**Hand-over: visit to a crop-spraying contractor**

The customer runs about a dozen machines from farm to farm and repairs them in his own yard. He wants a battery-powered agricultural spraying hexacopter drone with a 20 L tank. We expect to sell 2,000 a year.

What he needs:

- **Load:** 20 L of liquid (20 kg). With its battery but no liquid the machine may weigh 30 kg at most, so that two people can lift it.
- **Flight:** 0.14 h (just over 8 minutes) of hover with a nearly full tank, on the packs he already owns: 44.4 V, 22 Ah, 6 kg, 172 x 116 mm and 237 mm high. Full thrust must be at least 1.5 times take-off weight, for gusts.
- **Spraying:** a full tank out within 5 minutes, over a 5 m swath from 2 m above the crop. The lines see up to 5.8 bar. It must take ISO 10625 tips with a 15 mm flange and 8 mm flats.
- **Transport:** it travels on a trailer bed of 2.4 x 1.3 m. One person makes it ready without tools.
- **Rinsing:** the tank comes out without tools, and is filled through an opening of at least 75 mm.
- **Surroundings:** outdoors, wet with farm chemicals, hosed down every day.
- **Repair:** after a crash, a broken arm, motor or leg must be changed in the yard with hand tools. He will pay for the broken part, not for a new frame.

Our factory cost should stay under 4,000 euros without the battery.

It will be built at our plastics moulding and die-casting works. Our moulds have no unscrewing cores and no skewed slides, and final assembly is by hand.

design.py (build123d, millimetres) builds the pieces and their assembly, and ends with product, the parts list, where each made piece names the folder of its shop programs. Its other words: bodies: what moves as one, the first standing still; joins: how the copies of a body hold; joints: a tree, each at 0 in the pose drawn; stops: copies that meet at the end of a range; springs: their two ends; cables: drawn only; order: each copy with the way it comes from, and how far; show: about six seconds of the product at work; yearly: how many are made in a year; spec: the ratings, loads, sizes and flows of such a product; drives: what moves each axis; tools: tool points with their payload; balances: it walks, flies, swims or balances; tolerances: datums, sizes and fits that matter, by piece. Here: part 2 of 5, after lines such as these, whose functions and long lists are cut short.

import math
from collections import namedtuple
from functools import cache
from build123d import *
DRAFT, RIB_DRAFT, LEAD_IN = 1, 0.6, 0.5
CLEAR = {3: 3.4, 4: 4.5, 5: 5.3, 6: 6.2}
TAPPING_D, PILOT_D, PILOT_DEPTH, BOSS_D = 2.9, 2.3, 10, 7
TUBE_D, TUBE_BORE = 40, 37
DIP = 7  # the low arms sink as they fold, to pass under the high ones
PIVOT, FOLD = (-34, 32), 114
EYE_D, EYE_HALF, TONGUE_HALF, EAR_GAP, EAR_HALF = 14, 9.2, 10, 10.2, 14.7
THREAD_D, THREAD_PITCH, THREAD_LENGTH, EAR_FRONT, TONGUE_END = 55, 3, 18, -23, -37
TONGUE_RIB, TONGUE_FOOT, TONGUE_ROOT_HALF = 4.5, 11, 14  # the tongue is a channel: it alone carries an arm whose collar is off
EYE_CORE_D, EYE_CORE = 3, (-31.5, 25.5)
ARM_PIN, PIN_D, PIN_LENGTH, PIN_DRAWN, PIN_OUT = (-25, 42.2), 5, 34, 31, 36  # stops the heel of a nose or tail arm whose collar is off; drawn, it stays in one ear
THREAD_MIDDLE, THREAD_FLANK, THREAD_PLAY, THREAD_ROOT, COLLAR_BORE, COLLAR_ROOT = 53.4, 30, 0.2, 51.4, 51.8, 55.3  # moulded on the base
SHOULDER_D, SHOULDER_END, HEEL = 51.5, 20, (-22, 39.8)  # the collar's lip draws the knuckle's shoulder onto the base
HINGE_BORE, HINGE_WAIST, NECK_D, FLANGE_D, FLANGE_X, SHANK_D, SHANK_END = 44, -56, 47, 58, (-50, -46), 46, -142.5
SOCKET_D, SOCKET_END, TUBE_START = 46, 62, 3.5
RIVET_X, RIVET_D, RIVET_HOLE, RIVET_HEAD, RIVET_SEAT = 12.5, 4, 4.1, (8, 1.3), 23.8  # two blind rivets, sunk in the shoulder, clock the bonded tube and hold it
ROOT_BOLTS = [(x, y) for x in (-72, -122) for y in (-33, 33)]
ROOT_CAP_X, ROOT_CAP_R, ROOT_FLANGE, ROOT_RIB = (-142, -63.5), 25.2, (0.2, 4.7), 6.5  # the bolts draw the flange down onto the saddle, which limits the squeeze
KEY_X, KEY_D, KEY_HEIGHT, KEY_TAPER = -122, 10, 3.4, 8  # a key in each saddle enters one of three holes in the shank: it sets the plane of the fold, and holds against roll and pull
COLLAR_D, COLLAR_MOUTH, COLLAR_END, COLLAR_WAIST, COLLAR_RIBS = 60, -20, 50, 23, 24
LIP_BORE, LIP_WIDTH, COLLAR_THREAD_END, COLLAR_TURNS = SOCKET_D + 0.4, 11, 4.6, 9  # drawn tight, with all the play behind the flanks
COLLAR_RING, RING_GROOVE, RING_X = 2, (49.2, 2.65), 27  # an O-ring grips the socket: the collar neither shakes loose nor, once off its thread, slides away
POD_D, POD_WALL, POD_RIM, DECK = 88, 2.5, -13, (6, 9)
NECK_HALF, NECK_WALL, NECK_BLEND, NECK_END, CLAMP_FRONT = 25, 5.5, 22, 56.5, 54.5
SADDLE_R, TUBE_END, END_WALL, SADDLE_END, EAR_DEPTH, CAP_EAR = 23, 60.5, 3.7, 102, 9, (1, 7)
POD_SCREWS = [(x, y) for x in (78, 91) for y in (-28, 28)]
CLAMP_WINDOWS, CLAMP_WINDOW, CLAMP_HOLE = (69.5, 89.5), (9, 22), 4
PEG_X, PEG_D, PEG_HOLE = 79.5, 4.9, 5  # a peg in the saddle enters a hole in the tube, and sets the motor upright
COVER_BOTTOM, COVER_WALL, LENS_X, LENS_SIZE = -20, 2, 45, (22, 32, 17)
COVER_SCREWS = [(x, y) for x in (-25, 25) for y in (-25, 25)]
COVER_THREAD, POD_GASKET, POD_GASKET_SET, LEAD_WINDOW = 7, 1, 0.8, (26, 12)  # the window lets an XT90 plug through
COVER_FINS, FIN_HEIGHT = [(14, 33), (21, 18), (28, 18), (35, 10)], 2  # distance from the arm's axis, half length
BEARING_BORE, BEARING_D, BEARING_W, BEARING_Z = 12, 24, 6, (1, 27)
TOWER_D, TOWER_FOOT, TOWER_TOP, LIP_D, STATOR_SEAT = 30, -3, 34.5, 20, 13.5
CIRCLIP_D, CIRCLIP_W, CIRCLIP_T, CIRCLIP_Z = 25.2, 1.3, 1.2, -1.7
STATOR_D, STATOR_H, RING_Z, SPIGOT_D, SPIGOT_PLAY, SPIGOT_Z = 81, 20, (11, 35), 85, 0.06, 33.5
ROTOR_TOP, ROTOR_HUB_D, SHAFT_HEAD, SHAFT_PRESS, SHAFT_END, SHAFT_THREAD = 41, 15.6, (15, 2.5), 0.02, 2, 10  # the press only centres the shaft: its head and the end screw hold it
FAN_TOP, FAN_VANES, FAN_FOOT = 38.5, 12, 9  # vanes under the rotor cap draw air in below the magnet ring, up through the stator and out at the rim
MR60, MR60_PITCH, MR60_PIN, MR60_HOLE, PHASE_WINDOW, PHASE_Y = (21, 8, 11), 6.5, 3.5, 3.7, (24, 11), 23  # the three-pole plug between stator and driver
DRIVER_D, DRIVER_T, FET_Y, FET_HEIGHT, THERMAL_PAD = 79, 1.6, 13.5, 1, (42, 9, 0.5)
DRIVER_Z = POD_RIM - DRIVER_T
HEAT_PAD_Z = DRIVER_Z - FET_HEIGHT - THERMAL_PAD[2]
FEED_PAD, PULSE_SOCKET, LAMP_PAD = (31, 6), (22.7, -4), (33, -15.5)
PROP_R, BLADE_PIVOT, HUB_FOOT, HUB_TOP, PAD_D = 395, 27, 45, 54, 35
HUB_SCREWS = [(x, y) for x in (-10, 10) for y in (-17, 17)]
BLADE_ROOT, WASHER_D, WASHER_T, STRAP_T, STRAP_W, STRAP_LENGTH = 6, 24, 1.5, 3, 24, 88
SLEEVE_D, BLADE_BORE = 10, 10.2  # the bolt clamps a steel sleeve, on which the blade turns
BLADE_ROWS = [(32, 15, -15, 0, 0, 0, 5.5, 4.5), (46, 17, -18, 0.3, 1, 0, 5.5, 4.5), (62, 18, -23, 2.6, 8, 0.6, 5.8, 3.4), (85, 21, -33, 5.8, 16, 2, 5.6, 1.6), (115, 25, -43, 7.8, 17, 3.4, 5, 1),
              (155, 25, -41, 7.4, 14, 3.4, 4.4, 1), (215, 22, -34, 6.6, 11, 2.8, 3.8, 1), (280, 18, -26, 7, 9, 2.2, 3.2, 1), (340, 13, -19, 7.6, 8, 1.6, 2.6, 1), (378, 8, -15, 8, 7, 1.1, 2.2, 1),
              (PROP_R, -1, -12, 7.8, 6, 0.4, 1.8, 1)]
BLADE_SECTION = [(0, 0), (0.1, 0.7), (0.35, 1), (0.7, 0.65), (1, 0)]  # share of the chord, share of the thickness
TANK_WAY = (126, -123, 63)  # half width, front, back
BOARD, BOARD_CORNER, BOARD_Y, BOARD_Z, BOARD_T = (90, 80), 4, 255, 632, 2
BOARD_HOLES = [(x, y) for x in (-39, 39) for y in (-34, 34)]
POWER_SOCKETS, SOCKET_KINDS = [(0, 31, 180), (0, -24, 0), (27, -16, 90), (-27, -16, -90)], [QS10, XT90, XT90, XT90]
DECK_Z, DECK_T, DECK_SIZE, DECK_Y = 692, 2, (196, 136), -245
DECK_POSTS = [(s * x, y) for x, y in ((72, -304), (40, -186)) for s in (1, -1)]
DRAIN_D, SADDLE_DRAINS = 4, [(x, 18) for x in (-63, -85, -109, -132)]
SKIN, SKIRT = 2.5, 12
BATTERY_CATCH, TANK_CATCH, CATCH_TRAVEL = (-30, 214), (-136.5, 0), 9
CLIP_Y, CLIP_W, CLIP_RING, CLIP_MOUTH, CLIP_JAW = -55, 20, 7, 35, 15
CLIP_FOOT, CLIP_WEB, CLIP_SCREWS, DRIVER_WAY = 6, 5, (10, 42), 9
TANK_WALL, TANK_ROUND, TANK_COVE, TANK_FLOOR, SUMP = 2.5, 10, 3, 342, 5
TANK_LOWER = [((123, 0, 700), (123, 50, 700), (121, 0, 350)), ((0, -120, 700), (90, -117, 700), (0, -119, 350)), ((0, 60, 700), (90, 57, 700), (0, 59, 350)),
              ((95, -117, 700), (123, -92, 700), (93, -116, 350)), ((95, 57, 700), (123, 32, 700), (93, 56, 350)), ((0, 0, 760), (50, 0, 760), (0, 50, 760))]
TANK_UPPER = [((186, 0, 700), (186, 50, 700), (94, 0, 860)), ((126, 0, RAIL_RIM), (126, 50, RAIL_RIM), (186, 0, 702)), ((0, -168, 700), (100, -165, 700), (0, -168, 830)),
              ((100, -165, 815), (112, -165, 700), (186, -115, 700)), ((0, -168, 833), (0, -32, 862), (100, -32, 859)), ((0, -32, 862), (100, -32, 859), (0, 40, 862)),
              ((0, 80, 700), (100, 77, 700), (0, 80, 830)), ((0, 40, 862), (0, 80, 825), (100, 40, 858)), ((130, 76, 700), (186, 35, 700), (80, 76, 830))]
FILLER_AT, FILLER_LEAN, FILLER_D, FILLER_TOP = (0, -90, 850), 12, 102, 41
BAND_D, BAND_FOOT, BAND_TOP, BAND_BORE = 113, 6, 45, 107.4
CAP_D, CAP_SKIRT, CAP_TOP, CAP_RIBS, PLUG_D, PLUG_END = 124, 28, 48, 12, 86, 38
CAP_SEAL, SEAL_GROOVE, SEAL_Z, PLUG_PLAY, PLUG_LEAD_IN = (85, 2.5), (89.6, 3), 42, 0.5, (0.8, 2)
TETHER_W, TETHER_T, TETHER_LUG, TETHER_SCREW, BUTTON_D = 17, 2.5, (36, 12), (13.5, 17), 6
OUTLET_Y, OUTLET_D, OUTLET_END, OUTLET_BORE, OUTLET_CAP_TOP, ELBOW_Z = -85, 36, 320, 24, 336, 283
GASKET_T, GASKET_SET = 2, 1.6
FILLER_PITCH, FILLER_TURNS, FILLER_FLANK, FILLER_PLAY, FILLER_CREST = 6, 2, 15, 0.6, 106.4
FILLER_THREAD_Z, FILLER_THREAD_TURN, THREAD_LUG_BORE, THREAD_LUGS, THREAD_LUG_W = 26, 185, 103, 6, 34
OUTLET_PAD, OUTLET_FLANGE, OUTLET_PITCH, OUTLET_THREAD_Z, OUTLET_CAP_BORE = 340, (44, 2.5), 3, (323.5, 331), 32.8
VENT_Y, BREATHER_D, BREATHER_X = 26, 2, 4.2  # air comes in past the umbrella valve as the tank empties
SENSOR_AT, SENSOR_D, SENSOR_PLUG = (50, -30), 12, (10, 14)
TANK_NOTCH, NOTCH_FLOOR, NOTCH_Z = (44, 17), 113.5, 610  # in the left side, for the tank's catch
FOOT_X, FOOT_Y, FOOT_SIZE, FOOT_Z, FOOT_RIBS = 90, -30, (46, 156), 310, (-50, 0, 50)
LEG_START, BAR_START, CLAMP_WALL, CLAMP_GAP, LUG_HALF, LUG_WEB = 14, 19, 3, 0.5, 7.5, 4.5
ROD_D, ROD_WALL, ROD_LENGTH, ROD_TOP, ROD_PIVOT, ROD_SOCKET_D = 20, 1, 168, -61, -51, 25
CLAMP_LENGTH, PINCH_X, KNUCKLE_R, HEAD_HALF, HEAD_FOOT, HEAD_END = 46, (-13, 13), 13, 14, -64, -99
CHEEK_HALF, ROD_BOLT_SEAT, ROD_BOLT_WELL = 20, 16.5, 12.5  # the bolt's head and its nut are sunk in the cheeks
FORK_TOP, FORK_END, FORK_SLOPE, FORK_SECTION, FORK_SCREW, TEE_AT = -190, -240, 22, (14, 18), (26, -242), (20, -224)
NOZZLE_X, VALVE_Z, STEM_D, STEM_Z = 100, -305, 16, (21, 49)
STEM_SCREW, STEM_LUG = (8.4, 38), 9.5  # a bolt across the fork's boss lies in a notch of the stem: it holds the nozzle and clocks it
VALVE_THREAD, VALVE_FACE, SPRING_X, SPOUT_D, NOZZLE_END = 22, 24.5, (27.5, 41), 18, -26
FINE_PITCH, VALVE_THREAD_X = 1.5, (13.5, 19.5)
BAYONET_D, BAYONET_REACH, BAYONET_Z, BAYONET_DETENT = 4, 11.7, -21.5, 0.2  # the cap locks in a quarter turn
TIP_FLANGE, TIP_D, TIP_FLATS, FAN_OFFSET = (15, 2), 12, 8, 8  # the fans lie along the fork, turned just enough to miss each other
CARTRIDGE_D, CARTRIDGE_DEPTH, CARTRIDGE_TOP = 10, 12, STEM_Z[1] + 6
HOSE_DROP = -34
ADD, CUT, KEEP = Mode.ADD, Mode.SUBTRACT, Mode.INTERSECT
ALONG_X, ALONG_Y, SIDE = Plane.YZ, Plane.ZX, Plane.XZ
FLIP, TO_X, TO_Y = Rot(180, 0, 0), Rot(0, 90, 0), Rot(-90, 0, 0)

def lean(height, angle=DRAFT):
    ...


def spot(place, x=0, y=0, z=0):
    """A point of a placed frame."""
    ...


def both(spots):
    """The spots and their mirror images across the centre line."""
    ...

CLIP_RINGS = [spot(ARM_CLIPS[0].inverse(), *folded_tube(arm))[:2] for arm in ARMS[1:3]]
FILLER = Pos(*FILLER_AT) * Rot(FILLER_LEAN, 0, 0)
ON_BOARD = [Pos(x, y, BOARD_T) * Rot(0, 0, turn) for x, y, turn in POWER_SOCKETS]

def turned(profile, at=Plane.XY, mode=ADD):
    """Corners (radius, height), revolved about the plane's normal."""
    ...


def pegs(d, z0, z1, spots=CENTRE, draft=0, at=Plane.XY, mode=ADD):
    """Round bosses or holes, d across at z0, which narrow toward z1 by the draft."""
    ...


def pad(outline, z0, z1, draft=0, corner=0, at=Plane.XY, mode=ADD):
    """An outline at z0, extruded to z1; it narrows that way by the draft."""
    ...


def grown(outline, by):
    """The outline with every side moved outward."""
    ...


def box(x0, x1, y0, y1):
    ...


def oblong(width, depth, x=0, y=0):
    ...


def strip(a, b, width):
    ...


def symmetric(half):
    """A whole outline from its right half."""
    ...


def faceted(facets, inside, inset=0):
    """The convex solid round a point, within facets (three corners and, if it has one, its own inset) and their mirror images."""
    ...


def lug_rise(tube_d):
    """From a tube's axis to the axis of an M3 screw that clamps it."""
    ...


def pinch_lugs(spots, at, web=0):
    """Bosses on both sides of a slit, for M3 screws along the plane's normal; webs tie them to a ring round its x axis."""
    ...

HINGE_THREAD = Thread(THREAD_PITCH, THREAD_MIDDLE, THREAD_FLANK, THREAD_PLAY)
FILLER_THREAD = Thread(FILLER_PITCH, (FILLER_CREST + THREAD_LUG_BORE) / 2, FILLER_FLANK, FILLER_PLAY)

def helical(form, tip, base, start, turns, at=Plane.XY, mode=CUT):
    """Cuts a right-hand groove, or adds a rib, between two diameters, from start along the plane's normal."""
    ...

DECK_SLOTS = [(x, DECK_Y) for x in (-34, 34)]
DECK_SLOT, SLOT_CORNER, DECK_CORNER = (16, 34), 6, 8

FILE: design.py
def make_avionics_deck():
    with BuildPart() as part:
        pad(oblong(*DECK_SIZE, 0, DECK_Y), 0, DECK_T, corner=DECK_CORNER)
        for x, y in DECK_SLOTS:
            pad(oblong(*DECK_SLOT, x, y), 0, DECK_T, corner=SLOT_CORNER, mode=CUT)
        pegs(CLEAR[3], 0, DECK_T, DECK_POSTS, mode=CUT)
    return part.part


def make_distribution_board():
    with BuildPart() as part:
        pad(oblong(*BOARD), 0, BOARD_T, corner=BOARD_CORNER)
        pegs(3.2, 0, BOARD_T, BOARD_HOLES, mode=CUT)
        for socket, kind in zip(ON_BOARD, SOCKET_KINDS):
            pegs(kind.hole, 0, BOARD_T, [spot(socket, side * kind.pitch / 2)[:2] for side in (1, -1)], mode=CUT)
    return part.part


def clip_bed(centre, flare):
    """The room for a tube, with its mouth toward +x; it widens to both sides, for a tube that lies askew."""
    x, y = centre
    mouth = [(x + u, y + side * v) for side in (1, -1) for u, v in ((5, CLIP_MOUTH / 2), (11, CLIP_MOUTH / 2), (CLIP_JAW, CLIP_MOUTH / 2 + 2), (CLIP_JAW, 30), (30, 30))[::side]]
    for end in (CLIP_W / 2, -CLIP_W / 2):
        pegs(TUBE_D + 0.3, 0, end, [centre], -flare, mode=CUT)
    pad(mouth, -CLIP_W / 2, CLIP_W / 2, mode=CUT)


def make_arm_clip():
    """Of hard TPU, 64 Shore D: the jaws spring over the tubes. Its foot lies on x = 0."""
    half, ring, (low, high) = CLIP_W / 2, TUBE_D / 2 + CLIP_RING, CLIP_RINGS
    frame = [(0, 0), (low[0], 0), (high[0], high[1] - 14), (high[0] - 21, high[1] - 14), (high[0] - 32, CLIP_SCREWS[1] + 10), (0, CLIP_SCREWS[1] + 10)]
    with BuildPart() as part:
        with BuildSketch():
            Polygon(*frame, align=None)
            Polygon(*grown(frame, -CLIP_WEB), align=None, mode=CUT)
            Polygon(*box(0, CLIP_FOOT, 0, frame[-1][1]), align=None)
            with Locations(low, high):
                Circle(ring)
        extrude(amount=half, both=True)
        clip_bed(low, DIP)
        clip_bed(high, 2)
        for y in CLIP_SCREWS:
            pegs(CLEAR[4], 0, CLIP_FOOT, [(y, 0)], at=ALONG_X, mode=CUT)
            pegs(DRIVER_WAY, CLIP_FOOT, low[0] + 1, [(y, 0)], at=ALONG_X, mode=CUT)
    return part.part


# Tank


NECK_THREAD = Plane(Pos(0, 0, FILLER_THREAD_Z) * Rot(0, 0, FILLER_THREAD_TURN))
LEVEL_SENSOR = Pos(*SENSOR_AT, TANK_FLOOR + lean(SENSOR_AT[0], SUMP)) * Rot(0, -SUMP, 0)


def tank_form(inset):
    """The tank as one solid, about its filler's axis: its outside, or with an inset the room in it."""
    sump, upright = ((0, 0, TANK_FLOOR), (0, 50, TANK_FLOOR), (100, 0, TANK_FLOOR + lean(100, SUMP))), FILLER.inverse()
    neck, flat, flare = FILLER_D / 2 - inset, OUTLET_FLANGE[0] / 2 + 0.5 - inset / 2, 3 - lean(inset, 22.5)
    with BuildPart(mode=Mode.PRIVATE) as notch:
        pad(grown(oblong(*TANK_NOTCH, TANK_CATCH[1], NOTCH_Z), inset), inset - NOTCH_FLOOR, -TANK_WAY[0], -5, 6 + inset, ALONG_X)
        fillet(notch.edges().group_by(Axis.X)[-1], 3 + inset)
    with BuildPart() as part:
        for facets, inside in (([*TANK_LOWER, sump], (0, -30, 550)), (TANK_UPPER, (0, -40, 770))):
            add(upright * faceted(facets, inside, TANK_ROUND).solid().offset_3d([], TANK_ROUND - inset, kind=Kind.ARC))
        fillet(part.edges(Select.NEW).sort_by_distance((200, -300, 0)), TANK_COVE + inset)
        add(upright * notch.part, mode=CUT)
        turned([(0, FILLER_TOP), (neck, FILLER_TOP), (neck, flare), (neck + 12, flare - 12), (0, flare - 12)])
        turned([(0, inset), (flat, inset), (flat + 8, inset + 12), (0, inset + 12)], Plane(upright * Pos(0, OUTLET_Y, OUTLET_PAD)))
        if not inset:
            helical(FILLER_THREAD, FILLER_CREST, FILLER_D - 0.8, 0, FILLER_TURNS, NECK_THREAD, ADD)
    return part.part


def make_tank():
    upright = Plane(FILLER.inverse())
    with BuildPart() as part:
        add(tank_form(0))
        add(tank_form(TANK_WALL), mode=CUT)
        pegs(OUTLET_BORE, OUTLET_PAD - 1, OUTLET_PAD + 5, [(0, OUTLET_Y)], at=upright, mode=CUT)
        pegs(SENSOR_D, -1, 2 * TANK_WALL, at=Plane(FILLER.inverse() * LEVEL_SENSOR), mode=CUT)
    return part.part


CAP_SEAT = FILLER_TOP + GASKET_SET
FILLER_GASKET, OUTLET_GASKET = (FILLER_D, PLUG_D + 6, GASKET_T), (OUTLET_CAP_BORE + 0.7, OUTLET_BORE, GASKET_T)  # tight on their seats


TETHER_Y = CAP_D / 2 + 0.5
# The middle of each lug of the ring's thread, x outward
LUG_PLACES = [Plane(NECK_THREAD.location * Pos(0, 0, FILLER_PITCH * (0.5 + share)) * Rot(0, 0, 360 * share)) for share in ((k + 0.5) / THREAD_LUGS for k in range(THREAD_LUGS))]


def lug_windows():
    """A window in the ring's flange over each lug, outside the seal, lets the lug leave the mould."""
    inner, outer, height = THREAD_LUG_BORE / 2 - 0.2, BAND_BORE / 2 + 0.6, BAND_TOP - FILLER_THREAD_Z
    with BuildPart() as part:
        for lug in LUG_PLACES:
            with BuildPart():
                turned([(inner, 0), (outer, 0), (outer + lean(height, RIB_DRAFT), height), (inner - lean(height, 3), height)], lug)
                pad(box(30, BAND_D, -THREAD_LUG_W / 2 - 1, THREAD_LUG_W / 2 + 1), 0, height, -4, at=lug, mode=KEEP)
    return part.part


def make_filler_ring(machined=True):
    band, bore, seat, lip = BAND_D / 2, BAND_BORE / 2, PLUG_D / 2, FILLER_GASKET[1] / 2 + 0.3
    with BuildPart() as lugs:
        helical(FILLER_THREAD, THREAD_LUG_BORE, BAND_BORE + 2.6, FILLER_PITCH / 2, 1, NECK_THREAD, ADD)
        with BuildPart(mode=KEEP):
            for lug in LUG_PLACES:
                pad(box(40, BAND_D, -THREAD_LUG_W / 2, THREAD_LUG_W / 2), -FILLER_PITCH / 2, FILLER_PITCH / 2, at=lug)
    with BuildPart() as part:
        turned([(band + 0.4, BAND_FOOT), (band, BAND_TOP), (seat + LEAD_IN, BAND_TOP), (seat + 0.1, BAND_TOP - LEAD_IN), (seat, PLUG_END), (lip - 0.1, PLUG_END), (lip, CAP_SEAT),
                (bore, CAP_SEAT), (bore + 0.4, BAND_FOOT)])
        with BuildPart():
            pegs(BOSS_D + 0.5, TETHER_Y, bore - 5, both([TETHER_SCREW]), -3, SIDE)
            pad(oblong(2 * TETHER_SCREW[0], 2, 0, TETHER_SCREW[1]), TETHER_Y, bore - 5, -DRAFT, at=SIDE)
            pegs(BAND_D - 2, BAND_FOOT, BAND_TOP, mode=CUT)
        pegs(PILOT_D, TETHER_Y, TETHER_Y - 8, both([TETHER_SCREW]), RIB_DRAFT, SIDE, CUT)
        add(lug_windows(), mode=CUT)
        add(lugs.part)
        if machined:
            pegs(SEAL_GROOVE[0], SEAL_Z - SEAL_GROOVE[1] / 2, SEAL_Z + SEAL_GROOVE[1] / 2, mode=CUT)
    return part.part


def make_filler_cap():
    """Its plug is tight in the ring's O-ring, and seals there."""
    rim, plug, (taper, nose) = CAP_D / 2, (PLUG_D - PLUG_PLAY) / 2, PLUG_LEAD_IN
    with BuildPart() as part:
        turned([(0, CAP_TOP), (rim - 0.5, CAP_TOP), (rim, CAP_SKIRT), (0, CAP_SKIRT)])
        fillet(part.edges().filter_by(GeomType.CIRCLE).sort_by(Axis.Z)[-1], 5)
        with BuildPart(mode=CUT) as room:
            turned([(0, BAND_TOP), (rim - 3, BAND_TOP), (rim - SKIN, CAP_SKIRT), (0, CAP_SKIRT)])
            fillet(room.edges().filter_by(GeomType.CIRCLE).sort_by(Axis.Z)[-1], 2)
        turned([(plug + 0.1, BAND_TOP), (plug + 0.02, PLUG_END + nose), (plug - taper, PLUG_END), (plug - 1.6, PLUG_END), (plug - 1.8, BAND_TOP)])
        for k in range(CAP_RIBS):
            pad(box(rim - 1.5, rim + 1.2, -3, 3), CAP_SKIRT, CAP_TOP - 6, DRAFT, 1, Plane.XY.rotated((0, 0, 360 * (k + 0.5) / CAP_RIBS)))
        pegs(BUTTON_D, BAND_TOP, CAP_TOP, mode=CUT)
        pegs(4, BAND_TOP, CAP_TOP, [(0, VENT_Y)], mode=CUT)
        pegs(BREATHER_D, BAND_TOP, CAP_TOP, both([(BREATHER_X, VENT_Y)]), mode=CUT)
    return part.part


def make_filler_strap():
    """Screwed to the ring; the button at its other end snaps into the middle of the cap."""
    front, top, foot, stem = -TETHER_Y - TETHER_T, CAP_TOP + TETHER_T, TETHER_SCREW[1], BUTTON_D / 2 + 0.1
    with BuildPart() as part:
        with BuildSketch(ALONG_X) as section:
            Polygon((front, foot), (-TETHER_Y, foot), (-TETHER_Y, CAP_TOP), (0, CAP_TOP), (0, top), (front, top), align=None)
            fillet(section.vertices().sort_by_distance((-TETHER_Y, CAP_TOP))[0], 4)
            fillet(section.vertices().sort_by_distance((front, top))[0], 4 + TETHER_T)
        extrude(amount=TETHER_W / 2, both=True)
        turned([(0, top + 1.5), (TETHER_W / 2 + 1.5, top + 1), (TETHER_W / 2 + 2.5, CAP_TOP), (stem, CAP_TOP), (stem, BAND_TOP), (stem + 0.7, BAND_TOP), (stem - 1, BAND_TOP - 3), (0, BAND_TOP - 3)])
        pad(oblong(*TETHER_LUG, 0, foot), TETHER_Y, -front, corner=5, at=SIDE)
        pegs(3.2, TETHER_Y, -front, both([TETHER_SCREW]), at=SIDE, mode=CUT)
    return part.part


OUTLET_SEAT, OUTLET_BOSS = OUTLET_END - GASKET_SET, 12
ELBOW_THREAD, ELBOW_PITCH = 13.2, 1.337  # G1/4


def make_outlet_spigot():
    (low, high), crest, pilot, bore = OUTLET_THREAD_Z, OUTLET_D / 2, OUTLET_CAP_BORE / 2 - 0.4, OUTLET_BORE / 2 + 0.6
    flange, under = OUTLET_FLANGE[0] / 2, OUTLET_PAD - OUTLET_FLANGE[1]
    with BuildPart() as part:
        turned([(bore, OUTLET_END), (pilot, OUTLET_END), (pilot, low - 1), (crest, low), (crest, high), (pilot, high + 1), (pilot, under - 0.2), (flange, under), (flange, OUTLET_PAD), (bore + 0.3, OUTLET_PAD)])
    return part.part


def make_outlet_cap(machined=True):
    top, floor, bore = OUTLET_CAP_TOP, OUTLET_SEAT - 3, OUTLET_CAP_BORE / 2
    with BuildPart() as part:
        turned([(0, OUTLET_SEAT - OUTLET_BOSS), (9.5, OUTLET_SEAT - OUTLET_BOSS), (9.8, floor), (20.8, floor), (21.2, top), (bore + lean(top - OUTLET_SEAT, RIB_DRAFT), top), (bore, OUTLET_SEAT), (0, OUTLET_SEAT)])
        for k in range(8):
            pad(box(20, 23, -1.5, 1.5), top, floor + 1, DRAFT, at=Plane.XY.rotated((0, 0, 45 * k)))
        pegs(ELBOW_THREAD if machined else ELBOW_THREAD - 2, OUTLET_SEAT - OUTLET_BOSS, OUTLET_SEAT, draft=0 if machined else DRAFT, mode=CUT)
        if machined:
            pegs(OUTLET_D, top, OUTLET_THREAD_Z[0] - 1, mode=CUT)
    return part.part


def make_washer(d, bore, thickness):
    with BuildPart() as part:
        pegs(d, 0, thickness)
        if bore:
            pegs(bore, 0, thickness, mode=CUT)
    return part.part


def make_pad(length, width, thickness):
    with BuildPart() as part:
        pad(oblong(length, width), 0, thickness)
    return part.part


NOZZLE_GASKET, DIAPHRAGM = (SPOUT_D, 10, GASKET_T), (VALVE_THREAD - 2, 0, 1)
BLADE_WASHER = (WASHER_D, BLADE_BORE, WASHER_T)
UNDER_TANK = Plane((-FOOT_X, 0, TANK_FLOOR), z_dir=(-lean(1, SUMP), 0, 1))


def make_tank_foot():
    """Its rim and ribs are welded to the tank's floor on a hot plate; each cell drains through the sole."""
    top = TANK_FLOOR + 15
    with BuildPart() as part:
        pad(oblong(*FOOT_SIZE), FOOT_Z, top, -DRAFT, 4)
        pad(grown(oblong(*FOOT_SIZE), -SKIN), FOOT_Z + SKIN, top, -DRAFT, 1.5, mode=CUT)
        for y in FOOT_RIBS:
            pad(oblong(FOOT_SIZE[0] - 1, SKIN + 0.3, 0, y), FOOT_Z + 1, top, RIB_DRAFT)
        pegs(DRAIN_D, FOOT_Z, FOOT_Z + SKIN, [(0, y + side * 12) for y in FOOT_RIBS[::2] for side in (1, -1)], mode=CUT)
        split(bisect_by=UNDER_TANK, keep=Keep.BOTTOM)
    return part.part


# Arm


KEY_HOLES = [Plane(Rot(turn, 0, 0) * Pos(KEY_X, 0, -SHANK_D / 2)) for turn in (0, 90, 180)]


def hinge_bore():
    bore, waist = HINGE_BORE / 2, SHANK_D / 2 - 4.2
    with BuildPart() as part:
        turned([(0, 0), (bore, 0), (bore - 0.3, -THREAD_LENGTH), (waist + 0.3, FLANGE_X[1]), (waist, HINGE_WAIST), (waist + 0.9, SHANK_END), (0, SHANK_END)], ALONG_X)
    return part.part


def make_hinge_base():
    flange, neck, shank, crest = FLANGE_D / 2, NECK_D / 2, SHANK_D / 2, THREAD_D / 2
    (x, y), back = ARM_PIN, FLANGE_X[1] - 2
    ear = [(back, 16), (EAR_FRONT, 16), (EAR_FRONT, 31), (x + 6, y - 5), (x + 6, y + 6), (x - 6, y + 6), (back, 40)]
    with BuildPart() as part:
        turned([(0, 0), (crest - 1.5, 0), (crest, -1.5), (crest, -THREAD_LENGTH), (THREAD_ROOT / 2 - 0.1, -THREAD_LENGTH - 1), (neck, FLANGE_X[1]), (flange, FLANGE_X[1] - 0.4), (flange, FLANGE_X[0] + 1), (shank, FLANGE_X[0]),
                (shank, SHANK_END), (0, SHANK_END)], ALONG_X)
        helical(HINGE_THREAD, THREAD_ROOT, THREAD_D + 0.4, -THREAD_LENGTH - THREAD_PITCH, THREAD_LENGTH // THREAD_PITCH + 2, Plane(TO_X))
        for side in (1, -1):
            pad(ear, side * EAR_GAP, side * EAR_HALF, 2)
            pad(box(FLANGE_X[0], FLANGE_X[1] - 1, 22, 43.5), 0, side * (EAR_GAP + 0.5), 2)
        pad(box(FLANGE_X[1] - 2, FLANGE_X[1], 21, 42.5), -EAR_GAP, EAR_GAP)  # the stop for the folded arm
        add(hinge_bore(), mode=CUT)
        pad(box(TONGUE_END - 2, 0, 15, 30), -EAR_GAP, EAR_GAP, mode=CUT)
        pegs(CLEAR[5], -EAR_HALF, EAR_HALF, [PIVOT, ARM_PIN], mode=CUT)
        for hole in KEY_HOLES:
            pegs(KEY_D + 0.1, 0, 2 * KEY_HEIGHT, draft=KEY_TAPER, at=hole, mode=CUT)
    return part.part


KNUCKLE_BORE = [(TUBE_D / 2 + 0.6, SOCKET_END), (TUBE_D / 2 + 0.05, TUBE_START)]


def make_knuckle():
    shoulder, socket, inner = SHOULDER_D / 2, SOCKET_D / 2, SHOULDER_D / 2 - 5.2
    neck = [(PIVOT[0], PIVOT[1] + 6), HEEL, (HEEL[0], 23), (TONGUE_END + 0.5, 23), (TONGUE_END + 0.5, PIVOT[1] - 4)]
    with BuildPart() as part:
        turned([(0, TONGUE_END), (shoulder, TONGUE_END), (shoulder, 0), (0, 0)], ALONG_X)
        pad(box(TONGUE_FOOT, 30, -TONGUE_HALF, TONGUE_HALF), 0, TONGUE_END, RIB_DRAFT, 1, ALONG_X, KEEP)
        pad(box(0, inner, TONGUE_RIB - TONGUE_HALF, TONGUE_HALF - TONGUE_RIB), 0, TONGUE_END, -RIB_DRAFT, 1, ALONG_X, CUT)
        turned([(17, 0), (shoulder, 0), (shoulder, SHOULDER_END - 0.3), (shoulder - 0.3, SHOULDER_END), (socket, SHOULDER_END), (socket, SOCKET_END - 2), (socket - 0.8, SOCKET_END),
                *KNUCKLE_BORE, (17, TUBE_START)], ALONG_X)
        pad(box(0, TUBE_START, TONGUE_FOOT, inner), -TONGUE_ROOT_HALF, TONGUE_ROOT_HALF)
        for end in (EYE_HALF, -EYE_HALF):
            pegs(EYE_D, 0, end, [PIVOT], DRAFT)
            pad(neck, 0, end, RIB_DRAFT)
        for side in (1, -1):
            pegs(5.1, 0, side * EYE_HALF, [PIVOT], -RIB_DRAFT, mode=CUT)
            pegs(EYE_CORE_D, side * TONGUE_HALF, side * 1.2, [EYE_CORE], DRAFT, mode=CUT)
            pad(box(HEEL[0] - 5.4, HEEL[0] - 2, 26.2, HEEL[1] - 4), side * EYE_HALF, side * 1.2, DRAFT, 1, mode=CUT)
            pegs(RIVET_HOLE, side * 19, side * RIVET_SEAT, [(RIVET_X, 0)], mode=CUT)
            pegs(RIVET_HEAD[0] + 0.6, side * RIVET_SEAT, side * (shoulder + 1), [(RIVET_X, 0)], -3, mode=CUT)
    return part.part


def make_lock_collar(machined=True):
    """Along z, from the joint face."""
    r, bore, lip = COLLAR_D / 2, COLLAR_BORE / 2, LIP_BORE / 2
    inside = [(bore, SHOULDER_END), (bore, COLLAR_MOUTH)] if machined else [(bore - 0.7, SHOULDER_END - 0.3), (bore - 0.2, COLLAR_MOUTH)]
    with BuildPart() as part:
        turned([(r, COLLAR_MOUTH), (r - 1, COLLAR_WAIST), (lip + 2.6, COLLAR_END), (lip + 0.7, COLLAR_END), (lip + 0.4, SHOULDER_END + LIP_WIDTH + 1), (lip + 0.12, SHOULDER_END + LIP_WIDTH),
                (lip, inside[0][1]), *inside])
        if machined:
            helical(HINGE_THREAD, COLLAR_ROOT, COLLAR_BORE - 0.4, COLLAR_THREAD_END - COLLAR_TURNS * THREAD_PITCH, COLLAR_TURNS)
            pegs(RING_GROOVE[0], RING_X - RING_GROOVE[1] / 2, RING_X + RING_GROOVE[1] / 2, mode=CUT)
        with BuildPart(mode=Mode.PRIVATE) as rib:
            pad(box(r - 1.8, r + 0.8, -2.4, 2.4), COLLAR_MOUTH, COLLAR_WAIST - 1, RIB_DRAFT)
        with PolarLocations(0, COLLAR_RIBS):
            add(rib.part)
    return part.part


def make_root_cap():
    """A rib on each side of every bolt carries its pull over the crown."""
    (x0, x1), (z0, z1), crown = ROOT_CAP_X, ROOT_FLANGE, ROOT_CAP_R + 3
    with BuildPart() as part:
        for x, _ in ROOT_BOLTS[::2]:
            for side in (1, -1):
                pad(oblong(3.4, 80, x + side * ROOT_RIB), z1, crown, 2)
        pad(symmetric([(36.5, z1), (15, crown)]), x0, x1, at=ALONG_X, mode=KEEP)
        pegs(2 * ROOT_CAP_R, x0, x1, at=ALONG_X)
        pad(box(x0 + 10, x1, -38.5, 38.5), z0, z1, 2, 3)
        pad(box(x0, x1, -41, 41), z0, 40, DRAFT, mode=KEEP)
        pegs(SHANK_D, x0, x1, at=ALONG_X, mode=CUT)
        pegs(CLEAR[5] + 0.4, z0, z1, ROOT_BOLTS, 2, mode=CUT)
    return part.part


def make_tube(d, bore, length):
    with BuildPart() as part:
        with BuildSketch():
            Circle(d / 2)
            Circle(bore / 2, mode=CUT)
        extrude(amount=length)
    return part.part


@cache
def make_arm_tube(reach, roll):
    """Along z from the hinge's joint face, +x down. It is drilled for the pod's peg, and at the hinge's roll for the rivets."""
    with BuildPart() as part:
        pegs(TUBE_D, TUBE_START, reach - TUBE_END)
        pegs(TUBE_BORE, TUBE_START, reach - TUBE_END, mode=CUT)
        pegs(PEG_HOLE, 0, TUBE_D, [(0, reach - PEG_X)], at=ALONG_X, mode=CUT)
        pegs(RIVET_HOLE, -TUBE_D, TUBE_D, [(0, RIVET_X)], at=Plane(Rot(0, 0, roll) * ALONG_X.location), mode=CUT)
    return part.part


FEED_LEAD, POWER_LEAD, SIGNAL_LEAD = 7.5, 4.3, 2.5


def grommet_blank(window, wall, corner):
    """Snaps into a window in a wall that lies on z = 0; its flange is on top."""
    outline = oblong(*window)
    with BuildPart() as part:
        pad(grown(outline, 0.3), wall, 0, 2, corner + 0.3)
        pad(grown(outline, 0.9), wall, wall + 1.2, DRAFT, corner + 0.9)
        pad(grown(outline, 0.7), 0, -2, 25, corner + 0.7)
    return part.part


def make_cable_grommet():
    """Shuts the window in the pod's end wall, and grips the leads to the driver board."""
    with BuildPart() as part:
        add(grommet_blank(LEAD_WINDOW, END_WALL, 3))
        pegs(POWER_LEAD, -2, END_WALL + 2, both([(FEED_PAD[1], 0)]), mode=CUT)
        pegs(SIGNAL_LEAD, -2, END_WALL + 2, mode=CUT)
    return part.part


def make_hose_clip():
    """Round the arm along z, its eye toward +x."""
    eye = (-HOSE_DROP, 0)
    with BuildPart() as part:
        pegs(TUBE_D + 4, -4, 4)
        pad(box(20, eye[0], -3, 3), -4, 4)
        pegs(14, -4, 4, [eye])
        pegs(TUBE_D - 1, -4, 4, mode=CUT)
        pegs(9, -4, 4, [eye], mode=CUT)
    return part.part


# Drive


def pod_plan(inset, side, end):
    """The pod's round, blended into its neck: so far inside its outline at the round and at the neck's sides, and ending at x = end."""
    with BuildSketch(mode=Mode.PRIVATE) as plan:
        Circle(POD_D / 2 - inset)
        Rectangle(end, 2 * (NECK_HALF - side), align=(Align.MIN, Align.CENTER))
        corners = plan.vertices().group_by(Axis.X)
        fillet(corners[-2], NECK_BLEND + inset)
        fillet(plan.vertices().group_by(Axis.X)[-1], 3)
    return plan.sketch

POD_RIM_PLAN, POD_ROOM_PLAN = (0.5, 0.5, NECK_END + 2.5), (POD_WALL + 0.4, NECK_WALL, NECK_END + 0.4)


def pod_room():
    """The hollow under the pod's deck and in its neck, with the window for the stator's plug."""
    with BuildPart() as part:
        extrude(Pos(0, 0, POD_RIM) * pod_plan(*POD_ROOM_PLAN), DECK[0] - POD_RIM, taper=2)
        pad(oblong(*PHASE_WINDOW, 0, PHASE_Y), DECK[1], DECK[0], -2, 5)
    return part.part


def lead_window(end=TUBE_END + 1):
    with BuildPart() as part:
        pad(oblong(*LEAD_WINDOW), NECK_END - 1, end, -2, 3, ALONG_X)
    return part.part


def tube_room():
    """The saddle's bed for the tube, up to the end wall."""
    with BuildPart() as part:
        pegs(TUBE_D, NECK_END, SADDLE_END + 1, at=ALONG_X)
        pad(box(TUBE_END, SADDLE_END + 1, -30, 30), -TUBE_D / 2, 0, -DRAFT, mode=KEEP)
    return part.part


EAR_PLAN = box(POD_SCREWS[0][0] - 6, POD_SCREWS[-1][0] + 6, -33.5, 33.5)


def make_pod(stock=0):
    """With stock, the casting before it is machined."""
    wall = TUBE_END - lean(TUBE_D / 2)
    with BuildPart() as part:
        pegs(2 * SADDLE_R, NECK_END, SADDLE_END, at=ALONG_X)
        pad(box(TUBE_END - 1.5, SADDLE_END, -30, 30), 0, -30, DRAFT, mode=KEEP)
        pad(EAR_PLAN, 0, -EAR_DEPTH, 2, 5)
        pad(box(NECK_END - 6, POD_SCREWS[0][0] - 3, -NECK_HALF, NECK_HALF), 0, POD_RIM, 2)  # the neck's sides run on to the ears
        extrude(pod_plan(0, 0, wall), DECK[1], taper=2)
        extrude(FLIP * pod_plan(0, 0, wall), -POD_RIM, taper=2)
        add(pod_room(), mode=CUT)
        add(tube_room(), mode=CUT)
        add(lead_window(), mode=CUT)
        pegs(PEG_D, -TUBE_D / 2 - 0.5, 2 - TUBE_D / 2, [(PEG_X, 0)], 2)
        pegs(8, POD_RIM, DECK[0], COVER_SCREWS, -2)
        for x, y in COVER_SCREWS:
            pad(strip((x, y), (x * 1.18, y * 1.18), 3), POD_RIM + 1, DECK[0], -2)
        pegs(TOWER_D + 1, TOWER_FOOT, DECK[0], draft=-2)
        pegs(TOWER_D + 3, DECK[1], STATOR_SEAT + stock, draft=2)
        pegs(TOWER_D + 4 * stock, STATOR_SEAT, TOWER_TOP, draft=1.5 if stock else 0)
        lip = BEARING_Z[1] + BEARING_W
        pegs(BEARING_D - 2 * stock, TOWER_FOOT, lip - stock, draft=1.7 if stock else 0, mode=CUT)
        pegs(LIP_D, lip - 1, TOWER_TOP, mode=CUT)
        if not stock:
            seats = [edge for edge in part.edges().filter_by(GeomType.CIRCLE) if (round(2 * edge.radius), round(edge.arc_center.Z, 1)) in ((BEARING_D, TOWER_FOOT), (TOWER_D, TOWER_TOP))]
            chamfer(seats, LEAD_IN)
            pegs(CIRCLIP_D, CIRCLIP_Z, CIRCLIP_Z + CIRCLIP_W, mode=CUT)
            pegs(3, POD_RIM, POD_RIM + COVER_THREAD, COVER_SCREWS, mode=CUT)
            pegs(2.5, POD_RIM, POD_RIM + COVER_THREAD + 2, COVER_SCREWS, mode=CUT)
            pegs(4, -EAR_DEPTH, 0, POD_SCREWS, mode=CUT)
    return part.part


def clamp_room():
    """The pod clamp's bed for the tube, and its notch over the pod's neck."""
    with BuildPart() as part:
        pegs(TUBE_D, CLAMP_FRONT, SADDLE_END + 1, at=ALONG_X)
        pad(box(CLAMP_FRONT + POD_WALL, SADDLE_END + 1, -30, 30), 0, 30, 3, mode=KEEP)
        pad(box(CLAMP_FRONT - 1, TUBE_END + 0.5, -30, 30), 0, DECK[1] + 0.5, 3)
    return part.part


def make_pod_clamp():
    with BuildPart() as part:
        pegs(2 * SADDLE_R, CLAMP_FRONT, SADDLE_END, at=ALONG_X)
        pad(box(CLAMP_FRONT, SADDLE_END, -30, 30), CAP_EAR[0], 30, DRAFT, mode=KEEP)
        pad(EAR_PLAN, *CAP_EAR, 2, 5)
        add(clamp_room(), mode=CUT)
        pegs(CLEAR[4] + 0.4, *CAP_EAR, POD_SCREWS, 2, mode=CUT)
        for x in CLAMP_WINDOWS:
            pad(oblong(*CLAMP_WINDOW, x), 15, SADDLE_R + 1, -3, 4, mode=CUT)
        pegs(CLAMP_HOLE, 19, SADDLE_R + 1, [(PEG_X, 0)], -3, mode=CUT)
    return part.part


COVER_RIM = POD_RIM - POD_GASKET_SET


def cover_form(inset):
    low, (rim, side, end) = COVER_BOTTOM + inset, POD_RIM_PLAN
    with BuildPart() as part:
        extrude(Pos(0, 0, COVER_RIM) * FLIP * pod_plan(rim + inset, side + inset, end - inset), COVER_RIM - low, taper=18)
        turned([(0, low - 4), (9 - inset, low - 4), (11 - inset, low), (0, low)])
    return part.part


LENS_HOLE = (16, 26)


def make_pod_cover():
    with BuildPart() as part:
        add(cover_form(0))
        add(cover_form(COVER_WALL), mode=CUT)
        pad(grown(oblong(*THERMAL_PAD[:2], 0, FET_Y), 0.5), HEAT_PAD_Z, COVER_BOTTOM + 1, -5, 2)
        for y, half in both(COVER_FINS):
            pad(oblong(2 * half, 2.4, 0, y), COVER_BOTTOM, COVER_BOTTOM - FIN_HEIGHT, 8)
        pegs(7, DRIVER_Z, COVER_BOTTOM + 1, COVER_SCREWS, -2)
        pegs(CLEAR[3] + 0.4, DRIVER_Z, COVER_BOTTOM, COVER_SCREWS, 2, mode=CUT)
        pad(oblong(*LENS_HOLE, LENS_X), COVER_BOTTOM, COVER_BOTTOM + COVER_WALL, -3, 3, mode=CUT)
    return part.part


def make_pod_gasket():
    with BuildPart() as part:
        extrude(pod_plan(*POD_RIM_PLAN), POD_GASKET)
        extrude(pod_plan(POD_WALL + 1.5, NECK_WALL, NECK_END - 1), POD_GASKET, mode=CUT)
    return part.part


def make_phase_grommet():
    """Seals the stator's plug in the pod's deck."""
    wall = DECK[1] - DECK[0]
    with BuildPart() as part:
        add(grommet_blank(PHASE_WINDOW, wall, 5))
        pad(grown(oblong(*MR60[:2]), -0.3), -2, wall + 1.2, -2, 3.2, mode=CUT)
    return part.part


PHASE_PINS = [(k * MR60_PITCH, 0) for k in (-1, 0, 1)]


def make_driver_board():
    with BuildPart() as part:
        pegs(DRIVER_D, 0, DRIVER_T)
        pegs(3.2, 0, DRIVER_T, COVER_SCREWS, mode=CUT)
        pegs(MR60_HOLE, 0, DRIVER_T, [(x, PHASE_Y) for x, _ in PHASE_PINS], mode=CUT)
        pegs(3, 0, DRIVER_T, [(FEED_PAD[0], side * FEED_PAD[1]) for side in (1, -1)], mode=CUT)
    return part.part


def make_lens():
    """Hangs from z = 0."""
    length, width, depth = LENS_SIZE
    with BuildPart() as part:
        pad(oblong(length, width), 0, -depth, 5, 7)
        fillet(part.edges().group_by(Axis.Z)[0], 5)
        with BuildPart(mode=CUT) as room:
            pad(oblong(length - 4, width - 4), 0, 2 - depth, 5, 5)
            fillet(room.edges().group_by(Axis.Z)[0], 3)
    return part.part


def make_rotor_cap(stock=0):
    """With stock, the casting before it is machined. The magnet ring is bonded to the feet of the fan's vanes."""
    r, bore, foot = POD_D / 2, BEARING_BORE / 2 - stock, BEARING_Z[1] + BEARING_W - stock
    spigot, hub, lead_in = (SPIGOT_D - SPIGOT_PLAY) / 2 + stock, ROTOR_HUB_D / 2, 0.05 if stock else LEAD_IN
    with BuildPart(mode=Mode.PRIVATE) as vane:
        turned([(40, FAN_TOP), (r, FAN_TOP), (r - 0.1, RING_Z[1] - stock), (spigot, RING_Z[1] - stock), (spigot, SPIGOT_Z + lead_in), (spigot - lead_in, SPIGOT_Z), (40.7, SPIGOT_Z)])
        pad(oblong(FAN_FOOT, r, 0, r), FAN_TOP, SPIGOT_Z, 3, mode=KEEP)
        pad(box(-1.1, 1.1, 22, 41), FAN_TOP, FAN_TOP - 1.8, 3)
    with BuildPart() as part:
        turned([(bore - stock / 2, ROTOR_TOP - LEAD_IN - 1.5 * stock), (BEARING_BORE / 2 + LEAD_IN, ROTOR_TOP), (r - 6, ROTOR_TOP), (r - 0.1, ROTOR_TOP - 1), (r, FAN_TOP),
                (24.5, FAN_TOP), (23.5, RING_Z[1]), (hub + 0.2, RING_Z[1]), (hub, foot), (bore, foot)])
        with PolarLocations(0, FAN_VANES):
            add(vane.part)
        if stock:
            pegs(BEARING_BORE - 0.3, ROTOR_TOP - LEAD_IN - 1.5 * stock, ROTOR_TOP)  # the disc gate
        else:
            pegs(3, RING_Z[1], ROTOR_TOP, HUB_SCREWS, mode=CUT)
    return part.part


def make_rotor_shaft():
    r, seat, head = BEARING_BORE / 2, BEARING_Z[1] + BEARING_W, SHAFT_HEAD[0] / 2
    top = ROTOR_TOP + SHAFT_HEAD[1]
    with BuildPart() as part:
        turned([(0, SHAFT_END), (r - 0.5, SHAFT_END), (r, SHAFT_END + 0.5), (r, seat), (r + SHAFT_PRESS / 2, seat + 0.3), (r + SHAFT_PRESS / 2, ROTOR_TOP), (head, ROTOR_TOP), (head, top), (0, top)])
        pegs(5, SHAFT_END, SHAFT_END + SHAFT_THREAD, mode=CUT)
        pegs(4.2, SHAFT_END, SHAFT_END + SHAFT_THREAD + 3, mode=CUT)
    return part.part


SPACER_LENGTH = BEARING_Z[1] - BEARING_Z[0] - BEARING_W
SHAFT_SPACER, END_WASHER = (15, BEARING_BORE + 0.1, SPACER_LENGTH), (15, 5.3, 2)


HUB_BRIDGE, HUB_BORE, FORGE_DRAFT = HUB_FOOT + 3, SHAFT_HEAD[0] + 0.1, 3.5


def make_hub(stock=0):
    """With stock, the forging before it is machined."""
    pivots, foot, web = both([(BLADE_PIVOT, 0)]), ROTOR_TOP - stock, HUB_TOP - 3
    with BuildPart(mode=Mode.PRIVATE) as pocket:
        turned([(5.8, ROTOR_TOP - 1), (PAD_D / 2 - 2.6, ROTOR_TOP - 1), (PAD_D / 2 - 3.7, web), (6.9, web)])
        fillet(pocket.edges().filter_by(GeomType.CIRCLE).group_by(Axis.Z)[-1], 3)
    flare = lean(stock, FORGE_DRAFT)
    with BuildPart() as part:
        pad(grown(oblong(2 * BLADE_PIVOT, STRAP_W), flare), foot, HUB_BRIDGE, FORGE_DRAFT)
        pad(grown(oblong(2 * HUB_SCREWS[-1][0], 2 * HUB_SCREWS[-1][1]), 5 + flare), foot, HUB_FOOT, FORGE_DRAFT, 5 + flare)
        pegs(PAD_D + 2 * flare, foot, HUB_TOP + stock, pivots, FORGE_DRAFT)
        fillet(part.edges().filter_by(GeomType.CIRCLE).filter_by_position(Axis.Z, HUB_BRIDGE - 0.1, HUB_BRIDGE + 0.1), 2)
        with Locations(*pivots):
            add(pocket.part, mode=CUT)
        if not stock:
            pegs(HUB_BORE, ROTOR_TOP, HUB_BRIDGE, mode=CUT)
            pegs(CLEAR[3], ROTOR_TOP, HUB_FOOT, HUB_SCREWS, mode=CUT)
            pegs(6, HUB_TOP, ROTOR_TOP, pivots, mode=CUT)
    return part.part


def make_strap():
    with BuildPart() as part:
        with BuildSketch():
            SlotOverall(STRAP_LENGTH, STRAP_W)
            with Locations(*both([(BLADE_PIVOT, 0)])):
                Circle(CLEAR[6] / 2, mode=CUT)
        extrude(amount=STRAP_T)
    return part.part


def blade_middle(row, share):
    """A point (y, z) on a section's camber line, from the leading edge (0) to the trailing edge (1)."""
    _, lead, trail, height, pitch, camber, *_ = row
    return Vector(lead + (trail - lead) * share, height - lean(lead - trail, pitch) * share + 4 * camber * share * (1 - share))


def make_blade(spin):
    """About its pivot, along +x; spin is 1 for a rotor that turns anticlockwise seen from above."""
    with BuildPart() as part:
        for row in BLADE_ROWS:
            *_, thickness, land = row
            middle = [(blade_middle(row, s), (land + (thickness - land) * h) / 2) for s, h in BLADE_SECTION]
            back = [point + (0, half) for point, half in middle]
            belly = [point - (0, half) for point, half in reversed(middle)]
            with BuildSketch(ALONG_X.offset(row[0] - BLADE_PIVOT)):
                with BuildLine():
                    Spline(*back)
                    Line(back[-1], belly[0])
                    Spline(*belly)
                    Line(belly[-1], back[0])
                make_face()
        loft()
        pegs(PAD_D - 1, -BLADE_ROOT / 2, BLADE_ROOT / 2)
        pegs(BLADE_BORE, -BLADE_ROOT / 2, BLADE_ROOT / 2, mode=CUT)
        if spin < 0:
            mirror(about=Plane.XZ, mode=Mode.REPLACE)
    return part.part


# Drop rod


HINGE_ROOF, STOP_RIB_X = ROD_PIVOT + KNUCKLE_R + 0.1, 4.5


def hinge_room():
    """The gap between the rod clamp's cheeks, and the hollow of the block above it, whose two ribs stop the rod's head."""
    with BuildPart() as part:
        pad(oblong(2 * HEAD_HALF, 2 * KNUCKLE_R - 2), HINGE_ROOF, -15, RIB_DRAFT, 2)
        pegs(TUBE_D + 2 * CLAMP_WALL, -HEAD_HALF, HEAD_HALF, at=ALONG_X, mode=CUT)
        for x in (STOP_RIB_X, -STOP_RIB_X):
            pad(oblong(SKIN, 2 * KNUCKLE_R, x), HINGE_ROOF, -15, -RIB_DRAFT, mode=CUT)
        pad(oblong(2 * HEAD_HALF, 2 * KNUCKLE_R + 8), HINGE_ROOF, HEAD_END)
    return part.part


def make_rod_clamp():
    """A slit ring on a hollow block, whose underside stops the rod where it hangs and where it is folded."""
    half, rise, r = CLAMP_LENGTH / 2, lug_rise(TUBE_D), KNUCKLE_R
    pivot = [(0, ROD_PIVOT)]
    with BuildPart() as part:
        pegs(TUBE_D + 2 * CLAMP_WALL, -half, half, at=ALONG_X)
        pad(oblong(2 * CHEEK_HALF + 0.4, 2 * r + 3), HINGE_ROOF, -14, -RIB_DRAFT, 1.5)
        pad(box(-r, r, ROD_PIVOT, HINGE_ROOF), -CHEEK_HALF, CHEEK_HALF, at=ALONG_X)
        pegs(2 * r, -CHEEK_HALF, CHEEK_HALF, pivot, at=ALONG_X)
        for side in (1, -1):
            pegs(ROD_BOLT_WELL + 6.5, side * CHEEK_HALF, side * half, pivot, 10, ALONG_X)
            pegs(ROD_BOLT_WELL, side * ROD_BOLT_SEAT, side * half, pivot, -DRAFT, ALONG_X, CUT)
            pad(oblong(SKIN, 12, side * (HEAD_HALF + 3.1), HINGE_ROOF + 9.5), -r - 4, r - 1.5, RIB_DRAFT, at=SIDE, mode=CUT)  # cored from behind
        pinch_lugs([(x, rise) for x in PINCH_X], SIDE, LUG_WEB)
        add(hinge_room(), mode=CUT)
        pegs(TUBE_D, -half, half, at=ALONG_X, mode=CUT)
        pad(box(-1, 1, 15, 35), -half, half, at=ALONG_X, mode=CUT)
        pegs(CLEAR[5], -half, half, pivot, at=ALONG_X, mode=CUT)
    return part.part


def rod_socket(floor, mouth, mode=CUT):
    """The drafted bore in which the rod is bonded."""
    pegs(ROD_D + 0.1, floor, mouth, draft=-0.55, mode=mode)


def make_rod_head():
    """A square block, rounded behind the pivot only, and cored from both sides, where the clamp's cheeks cover it."""
    r, top, hub = KNUCKLE_R, ROD_PIVOT + KNUCKLE_R, CLEAR[5] / 2 + CLAMP_WALL
    with BuildSketch(ALONG_X) as block:
        Polygon(*box(-r, r, HEAD_FOOT, top), align=None)
        fillet(block.vertices().sort_by_distance((r, top))[0], r)
    with BuildSketch(ALONG_X) as pocket:
        Polygon(*grown(box(-r, r, ROD_TOP - 0.5, top), -SKIN), align=None)
        fillet(pocket.vertices().sort_by_distance((r, top))[0], r - SKIN)
    with BuildPart() as part:
        for side in (1, -1):
            extrude(block.sketch, HEAD_HALF, dir=(side, 0, 0), taper=RIB_DRAFT)
        pegs(ROD_SOCKET_D + 0.5, HEAD_FOOT + 1, HEAD_END)
        for side in (1, -1):
            with BuildPart(mode=CUT):
                extrude(Pos(side * HEAD_HALF, 0, 0) * pocket.sketch, HEAD_HALF - SKIN / 2, dir=(-side, 0, 0), taper=DRAFT)
                pegs(2 * hub, side * HEAD_HALF, 0, [(0, ROD_PIVOT)], -DRAFT, ALONG_X, CUT)
                pad(box(-SKIN, SKIN, HEAD_FOOT, ROD_PIVOT), side * HEAD_HALF, 0, -DRAFT, at=ALONG_X, mode=CUT)
            pegs(CLEAR[5] - 0.2, 0, side * HEAD_HALF, [(0, ROD_PIVOT)], -RIB_DRAFT, ALONG_X, CUT)
        rod_socket(ROD_TOP, HEAD_END)
    return part.part


def fork_side(x0, x1, above, below):
    """The outline of a fork arm from x0 to x1, between two heights over its back."""
    back = [(x, -216 - lean(x, FORK_SLOPE)) for x in (x0, x1)]
    return [(x, z + above) for x, z in back] + [(x, z + below) for x, z in reversed(back)]


FORK_HALF, HUB_REACH, FORK_CHANNEL, FORK_LUG = FORK_SECTION[0] / 2, 35, (13, NOZZLE_X - 10), 11


def make_fork_hub():
    with BuildPart() as part:
        for side in (1, -1):
            pad(fork_side(6, HUB_REACH, SKIN, -FORK_SECTION[1]), 0, side * (FORK_HALF + SKIN), DRAFT, at=SIDE)
            pegs(FORK_LUG, 0, side * (FORK_HALF + SKIN), [FORK_SCREW], DRAFT, SIDE)
        pad(fork_side(ROD_SOCKET_D / 2, HUB_REACH, 0, -30), -FORK_HALF - 0.1, FORK_HALF + 0.1, at=SIDE, mode=CUT)
        pegs(CLEAR[3], -12, 12, [FORK_SCREW], at=SIDE, mode=CUT)
        mirror(about=Plane.YZ)
        pegs(ROD_SOCKET_D, FORK_TOP, FORK_END)
        turned([(0, FORK_TOP), (ROD_SOCKET_D / 2, FORK_TOP), (ROD_SOCKET_D / 2 + 1.2, FORK_TOP - 0.8), (ROD_SOCKET_D / 2 + 1.2, FORK_TOP - 3), (0, FORK_TOP - 12)])
        pegs(BOSS_D, TEE_AT[0], 10, [(TEE_AT[1], 0)], -DRAFT, ALONG_Y)
        pegs(PILOT_D, TEE_AT[0], 12, [(TEE_AT[1], 0)], at=ALONG_Y, mode=CUT)
        rod_socket(ROD_TOP - ROD_LENGTH, FORK_TOP)
        pegs(ROD_D - 1, FORK_END, ROD_TOP - ROD_LENGTH - 3, draft=DRAFT, mode=CUT)
    return part.part


@cache
def fork_channel():
    """The hollow under a fork arm; a block across it takes the screw's squeeze."""
    (x, z), half = FORK_SCREW, FORK_HALF - SKIN
    with BuildPart() as part:
        pad(fork_side(*FORK_CHANNEL, -SKIN, -100), -half, half, at=SIDE)
        pad([(x - 2.8, z - 3), (x + 2.8, z - 3), (x + 3.1, z + 15), (x - 3.1, z + 15)], -half, half, at=SIDE, mode=CUT)
    return part.part


FORK_BOSS = (VALVE_Z + STEM_Z[1] + 4, VALVE_Z + STEM_Z[0])


def stem_bore():
    with BuildPart() as part:
        pegs(STEM_D, *FORK_BOSS, [(NOZZLE_X, 0)], -RIB_DRAFT)
    return part.part


def make_fork_arm():
    boss, screw = [(NOZZLE_X, 0)], [(NOZZLE_X + STEM_SCREW[0], VALVE_Z + STEM_SCREW[1])]
    with BuildPart() as part:
        pad(fork_side(FORK_CHANNEL[0], NOZZLE_X - 3, 0, -FORK_SECTION[1]), -FORK_HALF, FORK_HALF, at=SIDE)
        pegs(FORK_LUG - 1, -FORK_HALF, FORK_HALF, [FORK_SCREW], at=SIDE)
        add(fork_channel(), mode=CUT)
        pegs(STEM_D + 5.5, *FORK_BOSS, boss)
        for side in (1, -1):
            pegs(BOSS_D + 0.5, 0, side * STEM_LUG, screw, DRAFT, SIDE)
        add(stem_bore(), mode=CUT)
        pegs(3.2, -STEM_LUG, STEM_LUG, screw, at=SIDE, mode=CUT)
        pegs(CLEAR[3], -FORK_HALF, FORK_HALF, [FORK_SCREW], at=SIDE, mode=CUT)
    return part.part


def nozzle_ways():
    """The three cores of a nozzle body: the hose socket, the valve's chamber and seat, and the outlet."""
    with BuildPart() as inlet:
        seat, floor = CARTRIDGE_D / 2, STEM_Z[1] - CARTRIDGE_DEPTH
        turned([(0, STEM_Z[1]), (seat, STEM_Z[1]), (seat, floor), (3.8, floor), (3.4, 4), (0, 4)])
    with BuildPart() as valve:
        turned([(3.3, VALVE_FACE), (8, VALVE_FACE), (7.8, 6.8), (3.5, 6.8)], ALONG_X)
        pegs(3.4, 0, 10, [(0, 5.7)], at=ALONG_X)
        pegs(3.2, 0, VALVE_FACE, at=ALONG_X)
    with BuildPart() as outlet:
        recess = (TIP_FLANGE[0] - 0.1) / 2  # it grips the strainer's flange while the cap is off
        turned([(0, NOZZLE_END), (recess, NOZZLE_END), (recess, NOZZLE_END + 1.5), (5.6, NOZZLE_END + 1.5), (5.3, -4), (3.6, -3), (3.5, 1.8), (0, 1.8)])
    return inlet.part, valve.part, outlet.part


def make_nozzle_body():
    stem, relief, (x0, x1), spout = STEM_D / 2 - 0.05, VALVE_THREAD / 2 - 1.1, VALVE_THREAD_X, SPOUT_D / 2
    with BuildPart() as part:
        turned([(0, STEM_Z[1]), (stem - 1, STEM_Z[1]), (stem, STEM_Z[1] - 1), (stem + lean(STEM_Z[1] - STEM_Z[0], RIB_DRAFT), STEM_Z[0]), (10, STEM_Z[0]), (10, STEM_Z[0] - 2), (8, STEM_Z[0] - 4), (8, -14),
                (spout, -15), (spout, NOZZLE_END), (0, NOZZLE_END)])
        turned([(0, 0), (7.8, 0), (7.8, 4), (relief, 6), (relief, x0 - 0.6), (VALVE_THREAD / 2, x0), (VALVE_THREAD / 2, x1), (relief, x1 + 0.4), (relief, VALVE_FACE), (0, VALVE_FACE)], ALONG_X)
        pegs(BAYONET_D, -BAYONET_REACH, BAYONET_REACH, [(0, BAYONET_Z)], at=ALONG_X)
        pegs(5, -6, -BAYONET_REACH - 0.2, [(0, -8)], 10, ALONG_X)  # the gate's pad
        pegs(3.1, -stem, stem, [STEM_SCREW], at=SIDE, mode=CUT)
        for core in nozzle_ways():
            add(core, mode=CUT)
    return part.part


VALVE_CAP_MOUTH, VALVE_CAP_THREAD = VALVE_THREAD_X[0] - 1, 10  # tapped two pitches past the body's thread


def tapped_bore(d, mouth, floor, depth):
    """The corners of a cap's moulded bore from its floor out to its mouth, with a fine thread tapped so deep."""
    r, end = (d - FINE_PITCH) / 2, mouth + math.copysign(depth, floor - mouth)
    return [(r, floor)] + ([(r + lean(floor - end, RIB_DRAFT), end), (d / 2, end), (d / 2, mouth)] if depth else [(r + lean(floor - mouth, RIB_DRAFT), mouth)])


def make_valve_cap(tapped=True):
    """Along z, from the nozzle's axis; a hole in its end vents the room behind the diaphragm."""
    seat, room, step, end = VALVE_FACE + 0.8, VALVE_FACE + 5, VALVE_FACE + 7.5, SPRING_X[1] + 2.5
    with BuildPart() as part:
        turned([(13.5, VALVE_CAP_MOUTH), (13.2, SPRING_X[0]), (11, step), (7.2, step), (6.8, end), (0.8, end), (0.8, SPRING_X[1]), (4.1, SPRING_X[1]), (4.3, room), (7.8, room), (8, seat),
                *tapped_bore(VALVE_THREAD, VALVE_CAP_MOUTH, seat, VALVE_CAP_THREAD * tapped)])
        for k in range(8):
            pad(box(12.3, 14.5, -1.2, 1.2), VALVE_CAP_MOUTH, SPRING_X[0] - 1, DRAFT, at=Plane.XY.rotated((0, 0, 45 * k)))
    return part.part


def make_plunger():
    with BuildPart() as part:
        turned([(0, VALVE_FACE + 1), (6, VALVE_FACE + 1), (6, SPRING_X[0]), (2.6, SPRING_X[0]), (2.3, SPRING_X[0] + 5), (1.2, SPRING_X[0] + 5), (1, SPRING_X[0]), (0, SPRING_X[0])])
    return part.part


SPRING_D, SPRING_WIRE, SPRING_COILS, SPRING_FREE = 7, 0.6, 6, 25
TIP_Z = NOZZLE_END - GASKET_SET
NOZZLE_CAP_TOP, NOZZLE_CAP_BORE = -16, SPOUT_D + 0.3


def bayonet_window():
    """The way of one lug through the cap's wall: a ramp that squeezes the gasket, then a seat behind a detent."""
    r = BAYONET_D / 2 + 0.1
    top, low = BAYONET_Z + BAYONET_D / 2 - BAYONET_DETENT, BAYONET_Z - r - 0.6
    with BuildPart() as part:
        pad([(-r, low), (BAYONET_REACH + 0.3, low), (BAYONET_REACH + 0.3, top + 1), (2 * r, top), (-r, top)], r, 30, at=ALONG_X)
        pegs(BAYONET_D, r, 30, [(0, BAYONET_Z)], at=ALONG_X)
    return part.part
